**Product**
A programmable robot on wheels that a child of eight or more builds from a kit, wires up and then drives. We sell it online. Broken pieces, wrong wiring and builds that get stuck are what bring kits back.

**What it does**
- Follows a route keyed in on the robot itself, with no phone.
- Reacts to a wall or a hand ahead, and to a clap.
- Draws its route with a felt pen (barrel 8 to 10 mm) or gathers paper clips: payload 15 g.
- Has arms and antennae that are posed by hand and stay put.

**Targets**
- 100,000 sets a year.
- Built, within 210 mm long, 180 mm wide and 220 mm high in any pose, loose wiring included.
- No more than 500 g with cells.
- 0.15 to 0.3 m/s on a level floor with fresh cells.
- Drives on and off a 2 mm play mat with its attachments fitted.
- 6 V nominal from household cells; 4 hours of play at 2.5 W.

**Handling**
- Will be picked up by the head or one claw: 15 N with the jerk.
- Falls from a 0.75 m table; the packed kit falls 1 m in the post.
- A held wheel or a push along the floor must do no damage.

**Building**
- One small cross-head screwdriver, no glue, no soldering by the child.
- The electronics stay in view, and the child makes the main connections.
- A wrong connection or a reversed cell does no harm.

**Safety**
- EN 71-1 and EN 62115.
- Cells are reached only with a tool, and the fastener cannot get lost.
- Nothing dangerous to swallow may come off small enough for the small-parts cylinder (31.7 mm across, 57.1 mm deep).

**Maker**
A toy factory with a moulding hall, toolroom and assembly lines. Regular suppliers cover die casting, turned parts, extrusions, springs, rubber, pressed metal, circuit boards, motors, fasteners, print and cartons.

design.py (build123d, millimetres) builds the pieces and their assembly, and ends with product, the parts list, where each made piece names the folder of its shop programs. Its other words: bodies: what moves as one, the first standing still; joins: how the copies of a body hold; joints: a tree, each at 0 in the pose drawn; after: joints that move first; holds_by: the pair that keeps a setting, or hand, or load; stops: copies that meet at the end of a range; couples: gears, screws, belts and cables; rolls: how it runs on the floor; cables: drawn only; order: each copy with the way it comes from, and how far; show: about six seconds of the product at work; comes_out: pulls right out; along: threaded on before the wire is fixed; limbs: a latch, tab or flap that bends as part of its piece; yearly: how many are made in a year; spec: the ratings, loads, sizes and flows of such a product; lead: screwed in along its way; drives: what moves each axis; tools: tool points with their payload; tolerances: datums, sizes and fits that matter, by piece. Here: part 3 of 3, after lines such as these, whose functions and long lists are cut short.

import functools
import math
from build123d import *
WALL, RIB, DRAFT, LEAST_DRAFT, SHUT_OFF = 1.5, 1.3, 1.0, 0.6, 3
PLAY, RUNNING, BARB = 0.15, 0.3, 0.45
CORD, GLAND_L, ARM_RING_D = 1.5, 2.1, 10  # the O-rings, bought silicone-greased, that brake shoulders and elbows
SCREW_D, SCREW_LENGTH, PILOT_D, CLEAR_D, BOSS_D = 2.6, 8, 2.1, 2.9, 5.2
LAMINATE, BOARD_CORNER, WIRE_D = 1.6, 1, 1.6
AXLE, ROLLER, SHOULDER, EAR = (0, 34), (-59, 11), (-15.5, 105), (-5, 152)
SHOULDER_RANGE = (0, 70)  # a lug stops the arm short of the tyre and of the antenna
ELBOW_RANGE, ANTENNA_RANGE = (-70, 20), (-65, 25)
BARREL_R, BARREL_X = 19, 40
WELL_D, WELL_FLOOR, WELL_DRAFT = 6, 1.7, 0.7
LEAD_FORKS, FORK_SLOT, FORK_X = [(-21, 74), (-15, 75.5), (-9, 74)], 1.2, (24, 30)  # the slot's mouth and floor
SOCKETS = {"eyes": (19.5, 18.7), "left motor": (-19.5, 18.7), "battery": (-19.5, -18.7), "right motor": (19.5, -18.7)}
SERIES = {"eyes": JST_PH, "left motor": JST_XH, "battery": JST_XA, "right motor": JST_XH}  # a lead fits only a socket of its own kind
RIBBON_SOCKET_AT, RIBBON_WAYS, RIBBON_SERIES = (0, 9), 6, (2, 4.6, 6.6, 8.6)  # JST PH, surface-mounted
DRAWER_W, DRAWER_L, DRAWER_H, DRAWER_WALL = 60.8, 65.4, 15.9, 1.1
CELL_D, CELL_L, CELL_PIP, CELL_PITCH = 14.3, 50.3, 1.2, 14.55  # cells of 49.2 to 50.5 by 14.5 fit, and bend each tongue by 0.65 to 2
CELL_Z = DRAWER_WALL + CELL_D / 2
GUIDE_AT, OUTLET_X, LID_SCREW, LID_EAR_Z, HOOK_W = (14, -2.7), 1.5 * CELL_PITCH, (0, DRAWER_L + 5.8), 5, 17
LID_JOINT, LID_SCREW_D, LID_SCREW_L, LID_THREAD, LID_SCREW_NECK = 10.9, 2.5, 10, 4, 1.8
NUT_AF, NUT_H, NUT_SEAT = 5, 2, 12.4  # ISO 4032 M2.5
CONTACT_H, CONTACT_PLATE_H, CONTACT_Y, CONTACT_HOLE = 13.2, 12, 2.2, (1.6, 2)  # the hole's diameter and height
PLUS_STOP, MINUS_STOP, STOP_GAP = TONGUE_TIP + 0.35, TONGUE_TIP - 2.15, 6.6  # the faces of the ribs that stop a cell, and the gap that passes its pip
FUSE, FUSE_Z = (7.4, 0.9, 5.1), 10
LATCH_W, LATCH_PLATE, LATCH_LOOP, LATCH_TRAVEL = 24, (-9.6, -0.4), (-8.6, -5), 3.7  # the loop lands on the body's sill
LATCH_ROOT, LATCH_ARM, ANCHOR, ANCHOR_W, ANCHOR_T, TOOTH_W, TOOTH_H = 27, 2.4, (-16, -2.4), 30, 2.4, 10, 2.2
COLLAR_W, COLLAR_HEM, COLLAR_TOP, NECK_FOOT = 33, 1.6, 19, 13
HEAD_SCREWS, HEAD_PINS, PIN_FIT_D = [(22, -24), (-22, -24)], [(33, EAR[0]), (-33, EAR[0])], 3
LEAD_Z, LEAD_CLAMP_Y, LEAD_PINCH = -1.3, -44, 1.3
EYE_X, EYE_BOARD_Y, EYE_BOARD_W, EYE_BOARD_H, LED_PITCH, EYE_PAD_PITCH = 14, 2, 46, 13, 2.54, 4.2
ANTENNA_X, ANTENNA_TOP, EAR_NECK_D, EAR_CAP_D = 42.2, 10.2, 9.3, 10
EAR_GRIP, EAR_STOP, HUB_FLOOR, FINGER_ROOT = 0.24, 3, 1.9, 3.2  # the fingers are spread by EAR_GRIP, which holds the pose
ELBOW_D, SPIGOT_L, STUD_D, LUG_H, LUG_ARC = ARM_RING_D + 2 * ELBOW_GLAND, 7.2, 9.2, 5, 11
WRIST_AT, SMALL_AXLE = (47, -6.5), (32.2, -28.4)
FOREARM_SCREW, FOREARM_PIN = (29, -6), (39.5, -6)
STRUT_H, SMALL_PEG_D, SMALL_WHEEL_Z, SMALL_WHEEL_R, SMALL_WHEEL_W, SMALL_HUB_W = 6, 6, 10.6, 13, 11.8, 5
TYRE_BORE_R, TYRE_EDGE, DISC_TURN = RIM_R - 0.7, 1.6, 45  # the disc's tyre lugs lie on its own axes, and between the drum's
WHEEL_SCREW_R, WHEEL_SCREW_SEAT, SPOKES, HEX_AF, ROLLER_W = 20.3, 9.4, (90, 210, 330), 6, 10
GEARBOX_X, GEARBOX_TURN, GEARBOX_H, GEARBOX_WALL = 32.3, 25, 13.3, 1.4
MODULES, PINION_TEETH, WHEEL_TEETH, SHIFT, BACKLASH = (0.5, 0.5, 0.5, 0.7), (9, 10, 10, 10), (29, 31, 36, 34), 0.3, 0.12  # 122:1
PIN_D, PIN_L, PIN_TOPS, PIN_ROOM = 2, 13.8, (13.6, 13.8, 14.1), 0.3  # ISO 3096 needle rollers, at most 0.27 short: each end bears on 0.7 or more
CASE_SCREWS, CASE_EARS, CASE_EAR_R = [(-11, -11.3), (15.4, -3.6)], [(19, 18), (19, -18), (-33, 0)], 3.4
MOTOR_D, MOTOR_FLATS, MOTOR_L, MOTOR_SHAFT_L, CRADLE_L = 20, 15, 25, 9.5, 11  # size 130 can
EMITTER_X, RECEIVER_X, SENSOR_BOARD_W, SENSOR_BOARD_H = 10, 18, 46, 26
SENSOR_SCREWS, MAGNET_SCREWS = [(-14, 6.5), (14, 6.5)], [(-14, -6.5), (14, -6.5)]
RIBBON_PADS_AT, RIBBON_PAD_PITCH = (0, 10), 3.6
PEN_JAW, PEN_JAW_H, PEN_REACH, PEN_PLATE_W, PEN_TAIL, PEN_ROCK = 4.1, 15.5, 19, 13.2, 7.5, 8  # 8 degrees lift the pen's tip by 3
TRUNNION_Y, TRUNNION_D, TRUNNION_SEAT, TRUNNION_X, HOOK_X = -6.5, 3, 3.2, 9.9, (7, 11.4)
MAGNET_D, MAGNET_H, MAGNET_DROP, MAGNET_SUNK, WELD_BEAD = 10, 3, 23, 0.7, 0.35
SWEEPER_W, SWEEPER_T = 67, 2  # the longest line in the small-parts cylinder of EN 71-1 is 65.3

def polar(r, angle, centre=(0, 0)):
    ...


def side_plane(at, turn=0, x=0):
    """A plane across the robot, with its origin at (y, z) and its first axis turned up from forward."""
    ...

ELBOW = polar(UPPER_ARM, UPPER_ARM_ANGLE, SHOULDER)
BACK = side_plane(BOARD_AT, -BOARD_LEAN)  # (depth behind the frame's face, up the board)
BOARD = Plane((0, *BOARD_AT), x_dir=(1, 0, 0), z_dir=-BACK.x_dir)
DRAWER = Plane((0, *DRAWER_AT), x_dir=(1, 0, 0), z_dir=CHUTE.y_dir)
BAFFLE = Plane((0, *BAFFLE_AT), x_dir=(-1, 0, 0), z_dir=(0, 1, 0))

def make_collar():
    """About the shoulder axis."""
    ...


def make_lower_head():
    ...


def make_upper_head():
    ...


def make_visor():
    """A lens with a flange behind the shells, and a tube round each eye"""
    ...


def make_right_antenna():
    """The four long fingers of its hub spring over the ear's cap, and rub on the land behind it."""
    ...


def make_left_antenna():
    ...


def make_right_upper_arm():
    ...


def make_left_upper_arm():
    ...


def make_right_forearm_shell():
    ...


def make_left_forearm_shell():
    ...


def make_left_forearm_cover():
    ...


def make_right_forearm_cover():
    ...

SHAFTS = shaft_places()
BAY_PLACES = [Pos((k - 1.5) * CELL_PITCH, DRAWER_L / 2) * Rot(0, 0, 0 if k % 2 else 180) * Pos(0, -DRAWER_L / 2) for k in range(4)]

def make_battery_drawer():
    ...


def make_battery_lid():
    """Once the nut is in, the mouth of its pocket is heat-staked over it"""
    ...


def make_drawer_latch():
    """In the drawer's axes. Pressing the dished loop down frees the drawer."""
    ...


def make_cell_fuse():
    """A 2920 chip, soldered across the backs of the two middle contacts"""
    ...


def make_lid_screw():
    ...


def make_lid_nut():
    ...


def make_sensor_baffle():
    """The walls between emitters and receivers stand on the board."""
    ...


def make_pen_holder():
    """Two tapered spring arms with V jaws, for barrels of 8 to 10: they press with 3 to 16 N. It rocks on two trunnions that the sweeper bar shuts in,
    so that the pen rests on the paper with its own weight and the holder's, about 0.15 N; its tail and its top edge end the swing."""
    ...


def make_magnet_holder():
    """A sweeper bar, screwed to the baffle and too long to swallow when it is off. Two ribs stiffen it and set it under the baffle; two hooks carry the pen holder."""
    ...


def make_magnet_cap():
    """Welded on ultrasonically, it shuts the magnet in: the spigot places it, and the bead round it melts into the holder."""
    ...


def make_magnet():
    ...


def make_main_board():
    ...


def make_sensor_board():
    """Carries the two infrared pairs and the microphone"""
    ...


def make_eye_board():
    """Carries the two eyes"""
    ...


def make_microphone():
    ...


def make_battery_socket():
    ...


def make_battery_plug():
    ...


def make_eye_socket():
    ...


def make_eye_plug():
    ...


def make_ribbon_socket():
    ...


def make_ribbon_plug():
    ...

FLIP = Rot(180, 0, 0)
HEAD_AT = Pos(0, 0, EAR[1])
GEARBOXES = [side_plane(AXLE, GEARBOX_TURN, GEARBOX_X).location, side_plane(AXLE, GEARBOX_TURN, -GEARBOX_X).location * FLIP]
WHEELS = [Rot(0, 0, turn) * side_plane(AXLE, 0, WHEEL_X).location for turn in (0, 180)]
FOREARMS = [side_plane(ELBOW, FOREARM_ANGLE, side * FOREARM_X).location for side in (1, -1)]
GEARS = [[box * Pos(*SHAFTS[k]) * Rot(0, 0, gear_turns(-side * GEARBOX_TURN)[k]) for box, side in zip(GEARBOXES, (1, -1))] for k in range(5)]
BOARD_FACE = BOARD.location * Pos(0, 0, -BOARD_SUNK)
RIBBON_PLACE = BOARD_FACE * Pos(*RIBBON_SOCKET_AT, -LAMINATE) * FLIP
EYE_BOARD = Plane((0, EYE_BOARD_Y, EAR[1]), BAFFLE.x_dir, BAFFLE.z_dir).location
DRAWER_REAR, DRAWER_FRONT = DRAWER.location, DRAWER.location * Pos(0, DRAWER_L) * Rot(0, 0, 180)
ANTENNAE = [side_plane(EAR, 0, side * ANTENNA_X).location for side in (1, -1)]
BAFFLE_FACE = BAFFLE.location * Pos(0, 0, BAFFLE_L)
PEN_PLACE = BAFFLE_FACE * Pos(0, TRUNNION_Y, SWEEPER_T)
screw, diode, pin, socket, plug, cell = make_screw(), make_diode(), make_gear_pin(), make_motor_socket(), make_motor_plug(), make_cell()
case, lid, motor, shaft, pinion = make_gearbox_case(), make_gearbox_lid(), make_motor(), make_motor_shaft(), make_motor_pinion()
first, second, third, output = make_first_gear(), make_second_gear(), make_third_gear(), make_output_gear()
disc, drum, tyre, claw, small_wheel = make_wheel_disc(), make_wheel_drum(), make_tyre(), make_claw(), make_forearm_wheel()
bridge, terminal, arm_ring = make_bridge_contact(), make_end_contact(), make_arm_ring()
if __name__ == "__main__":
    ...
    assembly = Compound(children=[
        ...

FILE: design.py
        Pos(0, *SHOULDER) * make_collar(),  # Collar-1
        Pos(0, SHOULDER[0], SHOULDER[1] + NECK_FOOT - WALL) * FLIP * screw,  # Neck screw-1
        HEAD_AT * make_lower_head(),  # Lower head-1
        HEAD_AT * make_upper_head(),  # Upper head-1
        *[HEAD_AT * Pos(*at, -WELL_FLOOR) * FLIP * screw for at in HEAD_SCREWS],  # Head screw
        HEAD_AT * make_visor(),  # Visor-1
        EYE_BOARD * Pos(0, 0, -LAMINATE) * make_eye_board(),  # Eye board-1
        *[EYE_BOARD * Pos(x, 0) * diode for x in (-EYE_X, EYE_X)],  # Eye LED
        ANTENNAE[0] * make_right_antenna(),  # Right antenna-1
        ANTENNAE[1] * make_left_antenna(),  # Left antenna-1
        *[side_plane(SHOULDER, 0, side * (BARREL_X + PLAY + GLAND_L / 2)).location * arm_ring for side in (1, -1)],  # Shoulder O-ring
        *[arm * Pos(0, 0, -side * (SPIGOT_L + GLAND_L / 2 + 0.1)) * arm_ring for arm, side in zip(FOREARMS, (1, -1))],  # Elbow O-ring
        side_plane(SHOULDER).location * make_right_upper_arm(),  # Right upper arm-1
        side_plane(SHOULDER).location * make_left_upper_arm(),  # Left upper arm-1
        FOREARMS[0] * make_right_forearm_shell(),  # Right forearm shell-1
        FOREARMS[1] * make_left_forearm_shell(),  # Left forearm shell-1
        FOREARMS[0] * make_right_forearm_cover(),  # Right forearm cover-1
        FOREARMS[1] * make_left_forearm_cover(),  # Left forearm cover-1
        *[arm * Pos(*FOREARM_SCREW) * turn * Pos(0, 0, WELL_FLOOR) * screw for arm, turn in zip(FOREARMS, (FLIP, Location()))],  # Forearm screw
        *[arm * turn * Pos(0, 0, WELL_FLOOR) * screw for arm, turn in zip(FOREARMS, (FLIP, Location()))],  # Elbow screw
        *[arm * Pos(*WRIST_AT) * Rot(side * 90, 0, 0) * claw for arm, side in zip(FOREARMS, (1, -1))],  # Claw
        *[arm * Pos(*SMALL_AXLE) * turn * Pos(0, 0, SMALL_WHEEL_Z) * small_wheel for arm, turn in zip(FOREARMS, (Location(), FLIP))],  # Forearm wheel
        *[wheel * Rot(0, 0, DISC_TURN) * disc for wheel in WHEELS],  # Wheel disc
        *[wheel * drum for wheel in WHEELS],  # Wheel drum
        *[wheel * tyre for wheel in WHEELS],  # Tyre
        *[wheel * Pos(*polar(WHEEL_SCREW_R, angle), WHEEL_SCREW_SEAT) * screw for wheel in WHEELS for angle in SPOKES],  # Wheel screw
        *[box * case for box in GEARBOXES],  # Gearbox case
        *[box * lid for box in GEARBOXES],  # Gearbox lid
        *[box * Pos(*at, -GEARBOX_WALL) * FLIP * screw for box in GEARBOXES for at in CASE_SCREWS],  # Case screw
        *[box * Pos(*at, -GEARBOX_WALL) * FLIP * screw for box in GEARBOXES for at in CASE_EARS],  # Mounting screw
        *[box * Pos(*at, top - PIN_L) * pin for box in GEARBOXES for at, top in zip(SHAFTS[1:4], PIN_TOPS)],  # Gear pin
        *[box * Pos(*SHAFTS[0], -GEARBOX_WALL) * motor for box in GEARBOXES],  # Motor
        *[place * Pos(0, 0, -GEARBOX_WALL) * shaft for place in GEARS[0]],  # Motor shaft
        *[place * pinion for place in GEARS[0]],  # Motor pinion
        *[place * first for place in GEARS[1]],  # First gear
        *[place * second for place in GEARS[2]],  # Second gear
        *[place * third for place in GEARS[3]],  # Third gear
        *[place * output for place in GEARS[4]],  # Output gear
        BOARD_FACE * Pos(0, 0, -LAMINATE) * make_main_board(),  # Main board-1
        *[BOARD_FACE * Pos(*SOCKETS[lead]) * socket for lead in ("right motor", "left motor")],  # Motor socket
        *[BOARD_FACE * Pos(*SOCKETS[lead]) * plug for lead in ("right motor", "left motor")],  # Motor plug
        BOARD_FACE * Pos(*SOCKETS["battery"]) * make_battery_socket(),  # Battery socket-1
        BOARD_FACE * Pos(*SOCKETS["battery"]) * make_battery_plug(),  # Battery plug-1
        BOARD_FACE * Pos(*SOCKETS["eyes"]) * make_eye_socket(),  # Eye socket-1
        BOARD_FACE * Pos(*SOCKETS["eyes"]) * make_eye_plug(),  # Eye plug-1
        RIBBON_PLACE * make_ribbon_socket(),  # Ribbon socket-1
        RIBBON_PLACE * make_ribbon_plug(),  # Ribbon plug-1
        DRAWER.location * make_battery_drawer(),  # Battery drawer-1
        DRAWER.location * make_battery_lid(),  # Battery lid-1
        DRAWER.location * Pos(*LID_SCREW, LID_EAR_Z) * FLIP * make_lid_screw(),  # Lid screw-1
        DRAWER.location * Pos(*LID_SCREW, NUT_SEAT) * make_lid_nut(),  # Lid nut-1
        DRAWER.location * make_drawer_latch(),  # Drawer latch-1
        *[DRAWER_FRONT * Pos(k * CELL_PITCH, CONTACT_Y, DRAWER_WALL) * bridge for k in (-1, 1)],  # Bridge contact
        *[DRAWER_REAR * Pos(k * CELL_PITCH, CONTACT_Y, DRAWER_WALL) * terminal for k in (1.5, -1.5, 0.5, -0.5)],  # End contact
        DRAWER_REAR * Pos(0, CONTACT_Y - FUSE[1] / 2, FUSE_Z) * make_cell_fuse(),  # Cell fuse-1
        *[DRAWER_REAR * place * Pos(0, PLUS_STOP - CELL_PIP + CELL_L, CELL_Z) * Rot(90, 0, 0) * cell for place in BAY_PLACES],  # Cell
        BAFFLE.location * make_sensor_baffle(),  # Sensor baffle-1
        BAFFLE.location * Pos(0, 0, -LAMINATE) * make_sensor_board(),  # Sensor board-1
        *[BAFFLE.location * Pos(*at, -LAMINATE) * FLIP * screw for at in SENSOR_SCREWS],  # Sensor screw
        *[BAFFLE.location * Pos(x, 0) * diode for x in (-EMITTER_X, EMITTER_X)],  # Infrared emitter
        *[BAFFLE.location * Pos(x, 0) * diode for x in (-RECEIVER_X, RECEIVER_X)],  # Infrared sensor
        BAFFLE.location * make_microphone(),  # Microphone-1
        PEN_PLACE * make_pen_holder(),  # Pen holder-1
        BAFFLE_FACE * make_magnet_holder(),  # Magnet holder-1
        *[BAFFLE_FACE * Pos(*at, SWEEPER_T) * screw for at in MAGNET_SCREWS],  # Holder screw
        BAFFLE_FACE * Pos(0, -MAGNET_DROP, SWEEPER_T - MAGNET_SUNK - 0.1 - MAGNET_D / 2) * Rot(90, 0, 0) * Pos(0, 0, -MAGNET_H / 2) * make_magnet(),  # Magnet-1
        BAFFLE_FACE * Pos(0, 0, SWEEPER_T) * make_magnet_cap(),  # Magnet cap-1
    ])


# ---------------------------------------------------------------- Product

WHITE, GREY, AMBER = "#f1ebe4 plastic", "#474e54 plastic", "#f2480a clear"
X_AXIS = [1, 0, 0]


def spot(place, *point):
    return [round(v, 2) for v in (place * Pos(*point)).position]


def made(material, finish, *names, **more):
    return {name: {"folder": name.lower().replace(" ", "_"), "material": material, "finish": finish, **more} for name in names}


def put(*copies, way=(0, 0, 1), travel=15):
    return {"put": list(copies), "from": list(way), "travel": travel}


def numbered(name, first, last):
    return [f"{name}-{k}" for k in range(first, last + 1)]


def cable(finish, points, d=WIRE_D, on_drawer=0):
    """Its last points may ride on the drawer."""
    ways = [Vector(points[min(k + 1, len(points) - 1)]) - Vector(points[max(k - 1, 0)]) for k in range(len(points))]
    bodies = ["frame"] * (len(points) - on_drawer) + ["drawer"] * on_drawer
    return {"d": d, "finish": finish, "through": [[body, list(p), [round(v, 3) for v in way.normalized()]] for body, p, way in zip(bodies, points, ways)]}


def from_plug(socket_name, pole):
    (x, y), (pitch, _, height, top) = SOCKETS[socket_name], SERIES[socket_name]
    return [spot(BOARD_FACE, x + pole * pitch / 2, y, z) for z in (height, top + 0.7)]


def to_motor(side, pole):
    """Through the frame's notch and the body's forks, over the drawer and down to a motor's tag."""
    box, end = GEARBOXES[side < 0], -GEARBOX_WALL - MOTOR_L - 2
    notch = [spot(BOARD.location, side * x, (6.5 if side > 0 else -0.5) + pole, -depth) for x, depth in ((29.5, 2.5), (25, 7), (23.5, 13))]
    core = FORK_X[1] - WIRE_D - 0.1 + pole * (WIRE_D + 0.1) / 2
    inside = [(side * (core - inward), y, z) for inward, (y, z) in ((2, (-29, 74)), *[(0, at) for at in LEAD_FORKS], (3, (-1, 72.5)), (11, (7, 68)), (16, (10, 58)), (16, (6.5, 47)))]
    tag = [spot(box, SHAFTS[0][0] + along, side * pole * 7.5, end - back) for along, back in ((18, 0.5), (8, 2), (0, 0.3))]
    return [*notch, *inside, *tag]


def to_cells(side):
    """Up through a guide of the drawer, and in at its outlet."""
    x, y = GUIDE_AT
    way = [(x, y - 1.5, -4.5), (x, y, 2), (x, y, 11.5), (x + 1.2, y - 0.3, 14.8), (x + 4.2, y - 1.2, 16.4), (x + 7.2, y - 2.2, 14.6),
           (OUTLET_X, y - 3.2, 10), (OUTLET_X, y - 2.6, 5.5), (OUTLET_X, y, 2.7), (OUTLET_X, 0.2, 2.1), (OUTLET_X, CONTACT_Y, 2.1)]
    return [spot(DRAWER.location, side * x, y, z) for x, y, z in way]


def to_eyes(side):
    """In at the slot in the head's seam, through the clamp, and on to a pad of the eye board."""
    clamped = [(side * 1.3, y, EAR[1] + LEAD_Z) for y in (-54, LEAD_CLAMP_Y, LEAD_CLAMP_Y + 6)]
    return [*clamped, *[(side * EYE_PAD_PITCH / 2, y, EAR[1]) for y in (-15, EYE_BOARD_Y - LAMINATE)]]


def ribbon_core(k):
    """From the main board's back, over the drawer and down to the sensor board."""
    x, (pitch, _, height, top) = k - (RIBBON_WAYS - 1) / 2, RIBBON_SERIES
    flat = [(1.1 * x, y, z) for y, z in ((-24, 75), (-6, 72), (8, 67), (13, 54))]
    return [*[spot(RIBBON_PLACE, x * pitch, 0, z) for z in (height, top + 2.4)], *flat,
            *[spot(BAFFLE.location, RIBBON_PADS_AT[0] - x * RIBBON_PAD_PITCH, RIBBON_PADS_AT[1] + up, -LAMINATE - back) for up, back in ((2, 7), (0, 0))]]


def pin_seats(bore_z, seat_z):
    """The places of a gearbox half's pin seats, from its joint face and the output shaft's bore."""
    return {"datums": [[*polar(2, 0, CASE_SCREWS[1]), 0], [0, 0, bore_z], [*SHAFTS[1], seat_z]], "features": [{"at": [*at, seat_z], "position": 0.15} for at in SHAFTS[1:4]]}


def limb_lists(name, n):
    """Bodies, joints, stops, couples, joins and drive of one side."""
    side, title, lower = (1, -1)[n - 1], name.title(), name
    hinge = lambda joint, on, at, **more: {"name": f"{lower} {joint}", "type": "hinge", "on": on, "moves": f"{lower} {joint}", "at": list(at), "axis": X_AXIS, **more}
    half, arm, shell, cover, antenna = (f"{title} {piece}-1" for piece in ("body half", "upper arm", "forearm shell", "forearm cover", "antenna"))
    shoulder_ring, elbow_ring = (f"{joint} O-ring-{n}" for joint in ("Shoulder", "Elbow"))
    train = ["motor", "first gear", "second gear", "third gear", "wheel"]
    gears = [f"{piece}-{n}" for piece in ("Motor pinion", "First gear", "Second gear", "Third gear", "Output gear")]
    bodies = {f"{lower} {body}": [gear] for body, gear in zip(train, gears)}
    bodies[f"{lower} motor"] += [f"Motor shaft-{n}"]
    bodies[f"{lower} wheel"] += [f"Wheel disc-{n}", f"Wheel drum-{n}", f"Tyre-{n}", *numbered("Wheel screw", 3 * n - 2, 3 * n)]
    bodies |= {f"{lower} shoulder": [arm, shoulder_ring], f"{lower} elbow": [shell, cover, elbow_ring, f"Claw-{n}", f"Forearm screw-{n}", f"Elbow screw-{n}"],
               f"{lower} forearm wheel": [f"Forearm wheel-{n}"], f"{lower} antenna": [antenna]}
    joints = [hinge(body, "frame", spot(GEARBOXES[n - 1], *at, 6)) for body, at in zip(train, SHAFTS)] + [
        hinge("shoulder", "frame", (side * 48, *SHOULDER), range=SHOULDER_RANGE, holds_by=[shoulder_ring, half]),
        hinge("elbow", f"{lower} shoulder", (side * 52, *ELBOW), range=ELBOW_RANGE, after={f"{lower} shoulder": 45}, holds_by=[elbow_ring, arm]),
        hinge("forearm wheel", f"{lower} elbow", spot(FOREARMS[n - 1], *SMALL_AXLE, side * 13)),
        hinge("antenna", "frame", (side * 50, *EAR), range=ANTENNA_RANGE, holds_by=[antenna, "Lower head-1"])]
    stops = [{"joint": f"{lower} {joint}", "at": end, "between": pair} for joint, ends, pairs in (
        ("shoulder", SHOULDER_RANGE, 2 * [[arm, half]]),
        ("elbow", ELBOW_RANGE, 2 * [[shell, arm]]), ("antenna", ANTENNA_RANGE, 2 * [[antenna, "Lower head-1"]])) for end, pair in zip(ends, pairs)]
    couples = [{"follows": f"{lower} {train[k]}", "drive": f"{lower} {train[k + 1]}", "ratio": -WHEEL_TEETH[k] / PINION_TEETH[k], "between": gears[k:k + 2]} for k in (3, 2, 1, 0)]
    joins = [[gears[0], f"Motor shaft-{n}", "press"], [f"Motor-{n}", f"Gearbox lid-{n}", "snap"], [f"Wheel disc-{n}", gears[4], "snap"]]
    joins += [[pin, f"Gearbox case-{n}", "press"] for pin in numbered("Gear pin", 3 * n - 2, 3 * n)]
    # These three snap onto their pegs and then turn on them: no fixed joins
    joins += [[arm, half, "snap"], [f"Forearm wheel-{n}", shell, "snap"], [antenna, "Lower head-1", "snap"]]
    # The motor gives 5.75 mN m an ampere above its 0.07 A: 1 mN m at 0.24 A, and 1.9 at the driver's limit of 0.4 A; through 122:1 at 60%.
    # The wheel makes 360 degrees a second on a level floor, and 280 at the rated torque. At the peak the last teeth bear 25 MPa.
    drives = [{"joint": f"{lower} wheel", "by": [f"Motor-{n}", f"Motor shaft-{n}"], "rated": 0.07, "peak": 0.14, "speed": 360, "brake": False}]
    return dict(bodies=bodies, joints=joints, stops=stops, couples=couples, joins=joins, drives=drives)


def side_groups(name, n):
    """Gearbox, wheel and arm of one side, each built aside."""
    out, inward, title = (3 - 2 * n, 0, 0), (2 * n - 3, 0, 0), name.title()
    return [
        {"group": f"{name} motor", "steps": [put(f"Motor-{n}", f"Motor shaft-{n}"), put(f"Motor pinion-{n}", way=out)]},
        {"group": f"{name} motor on lid", "steps": [put(f"Gearbox lid-{n}"), put(f"@{name} motor", way=inward, travel=40)]},
        {"group": f"{name} gearbox", "steps": [
            put(f"Gearbox case-{n}"), put(*numbered("Gear pin", 3 * n - 2, 3 * n), way=inward), put(f"Output gear-{n}", way=inward, travel=42),
            *[put(f"{gear} gear-{n}", way=inward, travel=18) for gear in ("Third", "Second", "First")],
            put(f"@{name} motor on lid", way=inward), put(*numbered("Case screw", 2 * n - 1, 2 * n), way=inward)]},
        {"group": f"{name} half", "steps": [put(f"{title} body half-1"), put(f"@{name} gearbox", way=inward, travel=80), put(*numbered("Mounting screw", 3 * n - 2, 3 * n), way=inward)]},
        {"group": f"{name} wheel", "steps": [put(f"Wheel drum-{n}"), put(f"Wheel disc-{n}", way=out), put(*numbered("Wheel screw", 3 * n - 2, 3 * n), way=out, travel=22), put(f"Tyre-{n}", way=out, travel=25)]},
        {"group": f"{name} cover", "steps": [put(f"{title} forearm cover-1"), put(f"Elbow O-ring-{n}", way=out)]},
        {"group": f"{name} arm", "steps": [
            put(f"{title} forearm shell-1"), put(f"{title} upper arm-1", way=inward), put(f"Claw-{n}", way=inward), put(f"@{name} cover", way=inward),
            put(f"Forearm screw-{n}", f"Elbow screw-{n}", way=inward, travel=22), put(f"Forearm wheel-{n}", way=out), put(f"Shoulder O-ring-{n}", way=inward)]}]


RIGHT, LEFT = limb_lists("right", 1), limb_lists("left", 2)
BOTH = {key: RIGHT[key] | LEFT[key] if key == "bodies" else RIGHT[key] + LEFT[key] for key in RIGHT}
OFF_BOARD, DRAWER_UP, DRAWER_OUT, FORWARD, REARWARD, DOWN = tuple(BOARD.z_dir), tuple(DRAWER.z_dir), tuple(-DRAWER.y_dir), (0, 1, 0), (0, -1, 0), (0, 0, -1)
MOTOR = "brushed DC motor, size 130, 6 V, 9100 rpm, 0.8 A stalled, with knurled shaft and suppressor capacitors"
CONTACTS, FUSED_CONTACTS = [*numbered("Bridge contact", 1, 2), *numbered("End contact", 1, 2)], numbered("End contact", 3, 4)
FACE_SOCKETS, FACE_PLUGS = ([*numbered(f"Motor {half}", 1, 2), f"Battery {half}-1", f"Eye {half}-1"] for half in ("socket", "plug"))
SOLDERED = {"Main board-1": [*FACE_SOCKETS, "Ribbon socket-1"], "Eye board-1": numbered("Eye LED", 1, 2),
            "Sensor board-1": [*numbered("Infrared emitter", 1, 2), *numbered("Infrared sensor", 1, 2), "Microphone-1"]}

product = {
    "name": "Programmable wheeled toy robot",
    "yearly": 100000,
    "pieces": {
        **made("ABS", WHITE, "Left body half", "Right body half", "Lower head", "Upper head", "Right forearm shell", "Left forearm shell"),
        **made("ABS", GREY, "Collar", "Right upper arm", "Left upper arm", "Right forearm cover", "Left forearm cover", "Wheel disc", "Wheel drum",
               "Gearbox case", "Gearbox lid", "Drawer latch", "Sensor baffle", "Magnet holder", "Magnet cap"),
        **made("PC", AMBER, "Visor", "Right antenna", "Left antenna", "Claw", "Forearm wheel", "Battery drawer"),
        **made("PC", AMBER, "Battery lid", set=True),
        **made("acetal (POM)", GREY, "Roller", "Output gear", "Pen holder"),
        **made("acetal (POM)", "white plastic", "Motor pinion", "First gear", "Second gear", "Third gear"),
        **made("TPE", "#e8862a rubber", "Tyre"),
        **made("stainless spring steel 301", "nickel", "Bridge contact", "End contact", flexible=True),
        **made("FR4", "green", "Main board", "Sensor board", "Eye board"),
        **{f"{name} screw": {"bought": f"TAPPING {SCREW_D}x{SCREW_LENGTH}"} for name in ("Body", "Neck", "Head", "Forearm", "Elbow", "Wheel", "Case", "Mounting", "Sensor", "Holder")},
        "Lid screw": {"bought": f"captive pan-head screw M{LID_SCREW_D}x{LID_SCREW_L}, cross recess", "finish": "zinc steel", "material": "steel", "grams": 0.5,
                      "threads": [{"male": True, "d": LID_SCREW_D, "pitch": 0.45, "from": [0, 0, LID_THREAD - LID_SCREW_L], "to": [0, 0, -LID_SCREW_L]}]},
        "Lid nut": {"bought": f"ISO4032 M{LID_SCREW_D}"},
        **{f"{joint} O-ring": {"bought": f"ORING {ARM_RING_D}x{CORD}", "material": "rubber NBR"} for joint in ("Shoulder", "Elbow")},
        "Gear pin": {"bought": f"needle roller NRB {PIN_D}x{PIN_L}, ISO 3096, flat ends", "finish": "steel", "material": "steel", "grams": 0.34},
        "Cell": {"bought": "CELL AA", "grams": 23},
        "Cell fuse": {"bought": "resettable PTC fuse, size 2920, 1.1 A hold, 15 V", "finish": "black plastic", "material": "epoxy", "grams": 0.1},
        "Magnet": {"bought": f"MAGNET {MAGNET_D}x{MAGNET_H}"},
        "Motor": {"bought": MOTOR, "finish": "zinc steel", "material": "steel", "grams": 16.7},
        "Motor shaft": {"bought": MOTOR, "finish": "steel", "material": "steel", "grams": 0.8},
        "Eye LED": {"bought": "LED 5", "finish": "clear"},
        "Infrared emitter": {"bought": "infrared LED 5 mm, 940 nm, 100 mA", "finish": "clear", "material": "epoxy", "grams": 0.3},
        "Infrared sensor": {"bought": "phototransistor 5 mm with daylight filter, SFH 300 FA", "finish": "black plastic", "material": "epoxy", "grams": 0.3},
        "Microphone": {"bought": "electret microphone capsule 6 mm", "finish": "aluminium", "material": "aluminium", "grams": 0.3},
        "Motor socket": {"bought": "JST B2B-XH-A socket, 3 A", "finish": "white plastic", "material": "PA6", "grams": 0.3},
        "Motor plug": {"bought": "JST XHP-2 plug, 3 A", "finish": "white plastic", "material": "PA6", "grams": 0.3},
        "Battery socket": {"bought": "JST B02B-XASK-1 socket, 3 A", "finish": "white plastic", "material": "PA6", "grams": 0.3},
        "Battery plug": {"bought": "JST XAP-02V-1 latching plug, 3 A", "finish": "white plastic", "material": "PA6", "grams": 0.3},
        "Eye socket": {"bought": "JST B2B-PH-K-S socket, 2 A", "finish": "white plastic", "material": "PA6", "grams": 0.2},
        "Eye plug": {"bought": "JST PHR-2 plug, 2 A", "finish": "white plastic", "material": "PA6", "grams": 0.2},
        "Ribbon socket": {"bought": "JST B6B-PH-SM4 socket, 2 A", "finish": "white plastic", "material": "PA6", "grams": 0.6},
        "Ribbon plug": {"bought": "JST PHR-6 plug, 2 A", "finish": "white plastic", "material": "PA6", "grams": 0.4},
    },
    "bodies": {"frame": ["Left body half-1"], "roller": ["Roller-1"], **BOTH["bodies"],
               "drawer": ["Battery drawer-1", "Battery lid-1", "Lid screw-1", "Lid nut-1", *CONTACTS, *FUSED_CONTACTS, "Cell fuse-1", *numbered("Cell", 1, 4)],
               "pen holder": ["Pen holder-1"]},
    "joins": [
        *BOTH["joins"], ["Magnet cap-1", "Magnet holder-1", "weld"], ["Battery lid-1", "Lid nut-1", "stake"],
        *[[*pair, "press"] for pair in zip(FACE_PLUGS, FACE_SOCKETS)], ["Ribbon plug-1", "Ribbon socket-1", "press"],  # contacts and friction locks hold the plugs
        *[["Cell fuse-1", contact, "solder"] for contact in FUSED_CONTACTS],
        *[[part, board, "solder"] for board, parts in SOLDERED.items() for part in parts]],
    "joints": [
        {"name": "roller", "type": "hinge", "on": "frame", "moves": "roller", "at": [0, *ROLLER], "axis": X_AXIS}, *BOTH["joints"],
        {"name": "pen float", "type": "hinge", "on": "frame", "moves": "pen holder", "at": spot(BAFFLE_FACE, 0, TRUNNION_Y, TRUNNION_SEAT / 2), "axis": X_AXIS, "range": [0, PEN_ROCK], "holds_by": "load"},
        {"name": "drawer", "type": "slide", "on": "frame", "moves": "drawer", "at": spot(DRAWER.location, 0, 0, 0), "axis": list(DRAWER_OUT), "range": [0, 80],
         "comes_out": True, "after": {"latch": 5}, "holds_by": ["latch", "Battery drawer-1"]}],  # shut, the latch holds its tooth; released, a hand draws it out
    "limbs": [{"name": "latch", "of": "Drawer latch-1", "box": [[-LATCH_W, -LATCH_W, ANCHOR[0]], [LATCH_W, LATCH_ROOT - 1, 0]],
               "at": spot(DRAWER.location, 0, LATCH_ROOT - 1, ANCHOR[1] - LATCH_ARM / 2), "axis": X_AXIS, "range": [0, 5.2]}],
    "stops": [*BOTH["stops"], {"joint": "drawer", "at": 0, "between": ["Battery drawer-1", "Right body half-1"]},
              *[{"joint": "pen float", "at": end, "between": ["Pen holder-1", piece]} for end, piece in ((0, "Magnet holder-1"), (PEN_ROCK, "Sensor baffle-1"))]],
    "couples": BOTH["couples"],
    "tolerances": {"Gearbox case": pin_seats(GEARBOX_H + 1, GEARBOX_H), "Gearbox lid": pin_seats(0.5, 0.5),
                   **{f"{name} antenna": {"features": [{"at": [0, 0, side * (ANTENNA_TOP - 0.5)], "size": [-0.05, 0.05]}]} for name, side in (("Right", 1), ("Left", -1))},
                   "Lower head": {"features": [{"at": [side * (ANTENNA_X + ANTENNA_TOP - 0.5), EAR[0], (EAR_NECK_D + EAR_GRIP) / 2], "size": [-0.05, 0.05]} for side in (1, -1)]}},
    "drives": BOTH["drives"],
    "rolls": {"along": list(FORWARD), "wheels": [["right wheel", "Tyre-1"], ["left wheel", "Tyre-2"], ["roller", "Roller-1"]]},
    "tools": [{"on": "Pen holder-1", "at": spot(PEN_PLACE, 0, PEN_JAW_H / 2, PEN_REACH), "payload_kg": 0.015}],
    # 6 V rail: four AA cells with a 1.1 A resettable fuse between them in the drawer, 0.9 A with both wheels held -> battery lead -> series diode,
    #   and a MOSFET that the slide switch (the only stop) turns on. A 7 V suppressor takes what the motors give back when the robot is pushed.
    #   It feeds the regulator and the DRV8833 (bridge A -> left motor lead, bridge B -> right motor lead), which limits each motor to 0.4 A:
    #   1.2 W in a held motor. The controller reads the two sense resistors, and ends a stall.
    # 3.3 V rail: MCP1703A, 120 mA -> controller, keys, sounder; eye lead -> eye board (20 mA);
    # Plugs: battery JST XA, motors JST XH, eyes JST PH. Only the two motor leads can change places, and that does no harm.
    "cables": [
        cable("red plastic", [*from_plug("eyes", 1), (21, -57.5, 104), (21, -69.5, 104.5), (8, -85, 115.5), (3, -91.5, 130), (2.5, -86.5, 144.5), (5, -68, 153), *to_eyes(1)]),
        cable("black plastic", [*from_plug("eyes", -1), (18.5, -61.5, 104.5), (13.5, -71, 107.5), (6.5, -77.5, 116.5), (2, -81.5, 129), (0, -79, 140.5), (-1, -68.5, 148.5), *to_eyes(-1)]),
        cable("red plastic", [*from_plug("left motor", 1), (-18.5, -59.5, 105.5), (-21, -66, 110.5), (-28, -69.5, 111.5), (-35, -67.5, 105.5), (-37, -62.5, 97), (-35, -56.5, 89.5), *to_motor(-1, 1)]),
        cable("black plastic", [*from_plug("left motor", -1), (-20.5, -60, 104), (-20.5, -69, 109), (-26.5, -80, 110.5), (-34.5, -79.5, 102), (-37, -71.5, 91.5), (-36, -61.5, 84.5), *to_motor(-1, -1)]),
        cable("red plastic", [*from_plug("right motor", -1), (19.5, -75, 73), (23, -78, 81.5), (28, -71.5, 90), (32.5, -58, 92.5), *to_motor(1, 1)]),
        cable("black plastic", [*from_plug("right motor", 1), (21.5, -73, 72), (25, -77.5, 80), (31.5, -72, 89.5), (35, -58.5, 92), *to_motor(1, -1)]),
        cable("red plastic", [*from_plug("battery", -1), (-20, -76.5, 70.5), (-17, -90, 67.5), (-12, -100, 58.5), (-3.5, -101.5, 41.5), (5, -91, 30), (11, -77, 27), *to_cells(1)], on_drawer=11),
        cable("black plastic", [*from_plug("battery", 1), (-18, -73.5, 69.5), (-17.5, -88, 66.5), (-22.5, -100, 54), (-21, -103, 40), (-18.5, -94.5, 28), (-16.5, -78, 25.5), *to_cells(-1)], on_drawer=11),
        *[cable("grey plastic", ribbon_core(k), d=1) for k in range(RIBBON_WAYS)],
    ],

    "order": [
        *side_groups("right", 1), *side_groups("left", 2),
        {"group": "eyes", "steps": [put("Eye board-1"), put(*SOLDERED["Eye board-1"], way=FORWARD), put("Visor-1", way=FORWARD)]},
        {"group": "head", "steps": [put("Lower head-1"), put("@eyes", travel=25), put("Upper head-1"), put(*numbered("Head screw", 1, 2), way=DOWN, travel=30),
                                    put("Collar-1", way=DOWN), put("Neck screw-1", way=DOWN)]},
        {"group": "controller", "steps": [put("Main board-1"), put(*FACE_SOCKETS, way=OFF_BOARD), put("Ribbon socket-1", way=BACK.x_dir), put("Ribbon plug-1", way=BACK.x_dir)]},
        {"group": "sensor board", "steps": [put("Sensor board-1"), put(*SOLDERED["Sensor board-1"], way=FORWARD)]},
        {"group": "sensors", "steps": [put("Sensor baffle-1"), put("@sensor board", way=REARWARD), put(*numbered("Sensor screw", 1, 2), way=REARWARD)]},
        {"group": "lid", "steps": [put("Battery lid-1"), put("Lid nut-1", way=DRAWER_UP)]},
        {"group": "fuse", "steps": [put("Cell fuse-1"), put(*FUSED_CONTACTS, way=DRAWER.y_dir)]},
        {"group": "battery", "steps": [
            put("Battery drawer-1"), put(*CONTACTS, way=DRAWER_UP, travel=18), put("@fuse", way=DRAWER_UP, travel=18),
            *[put(cell, way=DRAWER_UP, travel=18) for cell in numbered("Cell", 1, 4)],
            {"put": ["@lid"], "path": [[1.8 * v for v in DRAWER_OUT], [15 * v for v in DRAWER_UP]]}, {**put("Lid screw-1", way=-DRAWER.z_dir), "lead": 0.45, "at": spot(DRAWER.location, *LID_SCREW, 0)}]},
        {"group": "magnet", "steps": [put("Magnet holder-1"), put("Magnet-1", way=FORWARD), put("Magnet cap-1", way=FORWARD), put("Pen holder-1")]},
        put("@left half"),
        *[put(part, way=X_AXIS, travel=70) for part in ("Roller-1", "Drawer latch-1", "@controller", "@sensors", "@head", "@right half")],
        put(*numbered("Body screw", 1, 4), way=X_AXIS, travel=60),
        *[put(part, way=(side, 0, 0), travel=30) for name, side in (("right", 1), ("left", -1)) for part in (f"@{name} wheel", f"@{name} arm", f"{name.title()} antenna-1")],
        put("@battery", way=DRAWER_OUT, travel=80),
        put(*FACE_PLUGS, way=OFF_BOARD),
        put("@magnet", way=FORWARD), put(*numbered("Holder screw", 1, 2), way=FORWARD),
    ],
    "show": [
        {"move": {"right shoulder": 62, "left shoulder": 45, "right antenna": -45, "left antenna": -45}, "seconds": 1},
        {"light": True, "seconds": 0.4},
        {"move": {"roll": 260, "right elbow": -55, "left elbow": -35}, "seconds": 2},
        {"move": {"roll": 0, "right elbow": 0, "left elbow": 0}, "seconds": 2},
        {"move": {"right shoulder": 0, "left shoulder": 0, "right antenna": 0, "left antenna": 0}, "seconds": 1},
    ],
    "spec": {"grams": 405, "volts": 6, "watts": 2.5, "run_hours": 4, "use": "toy"},
}
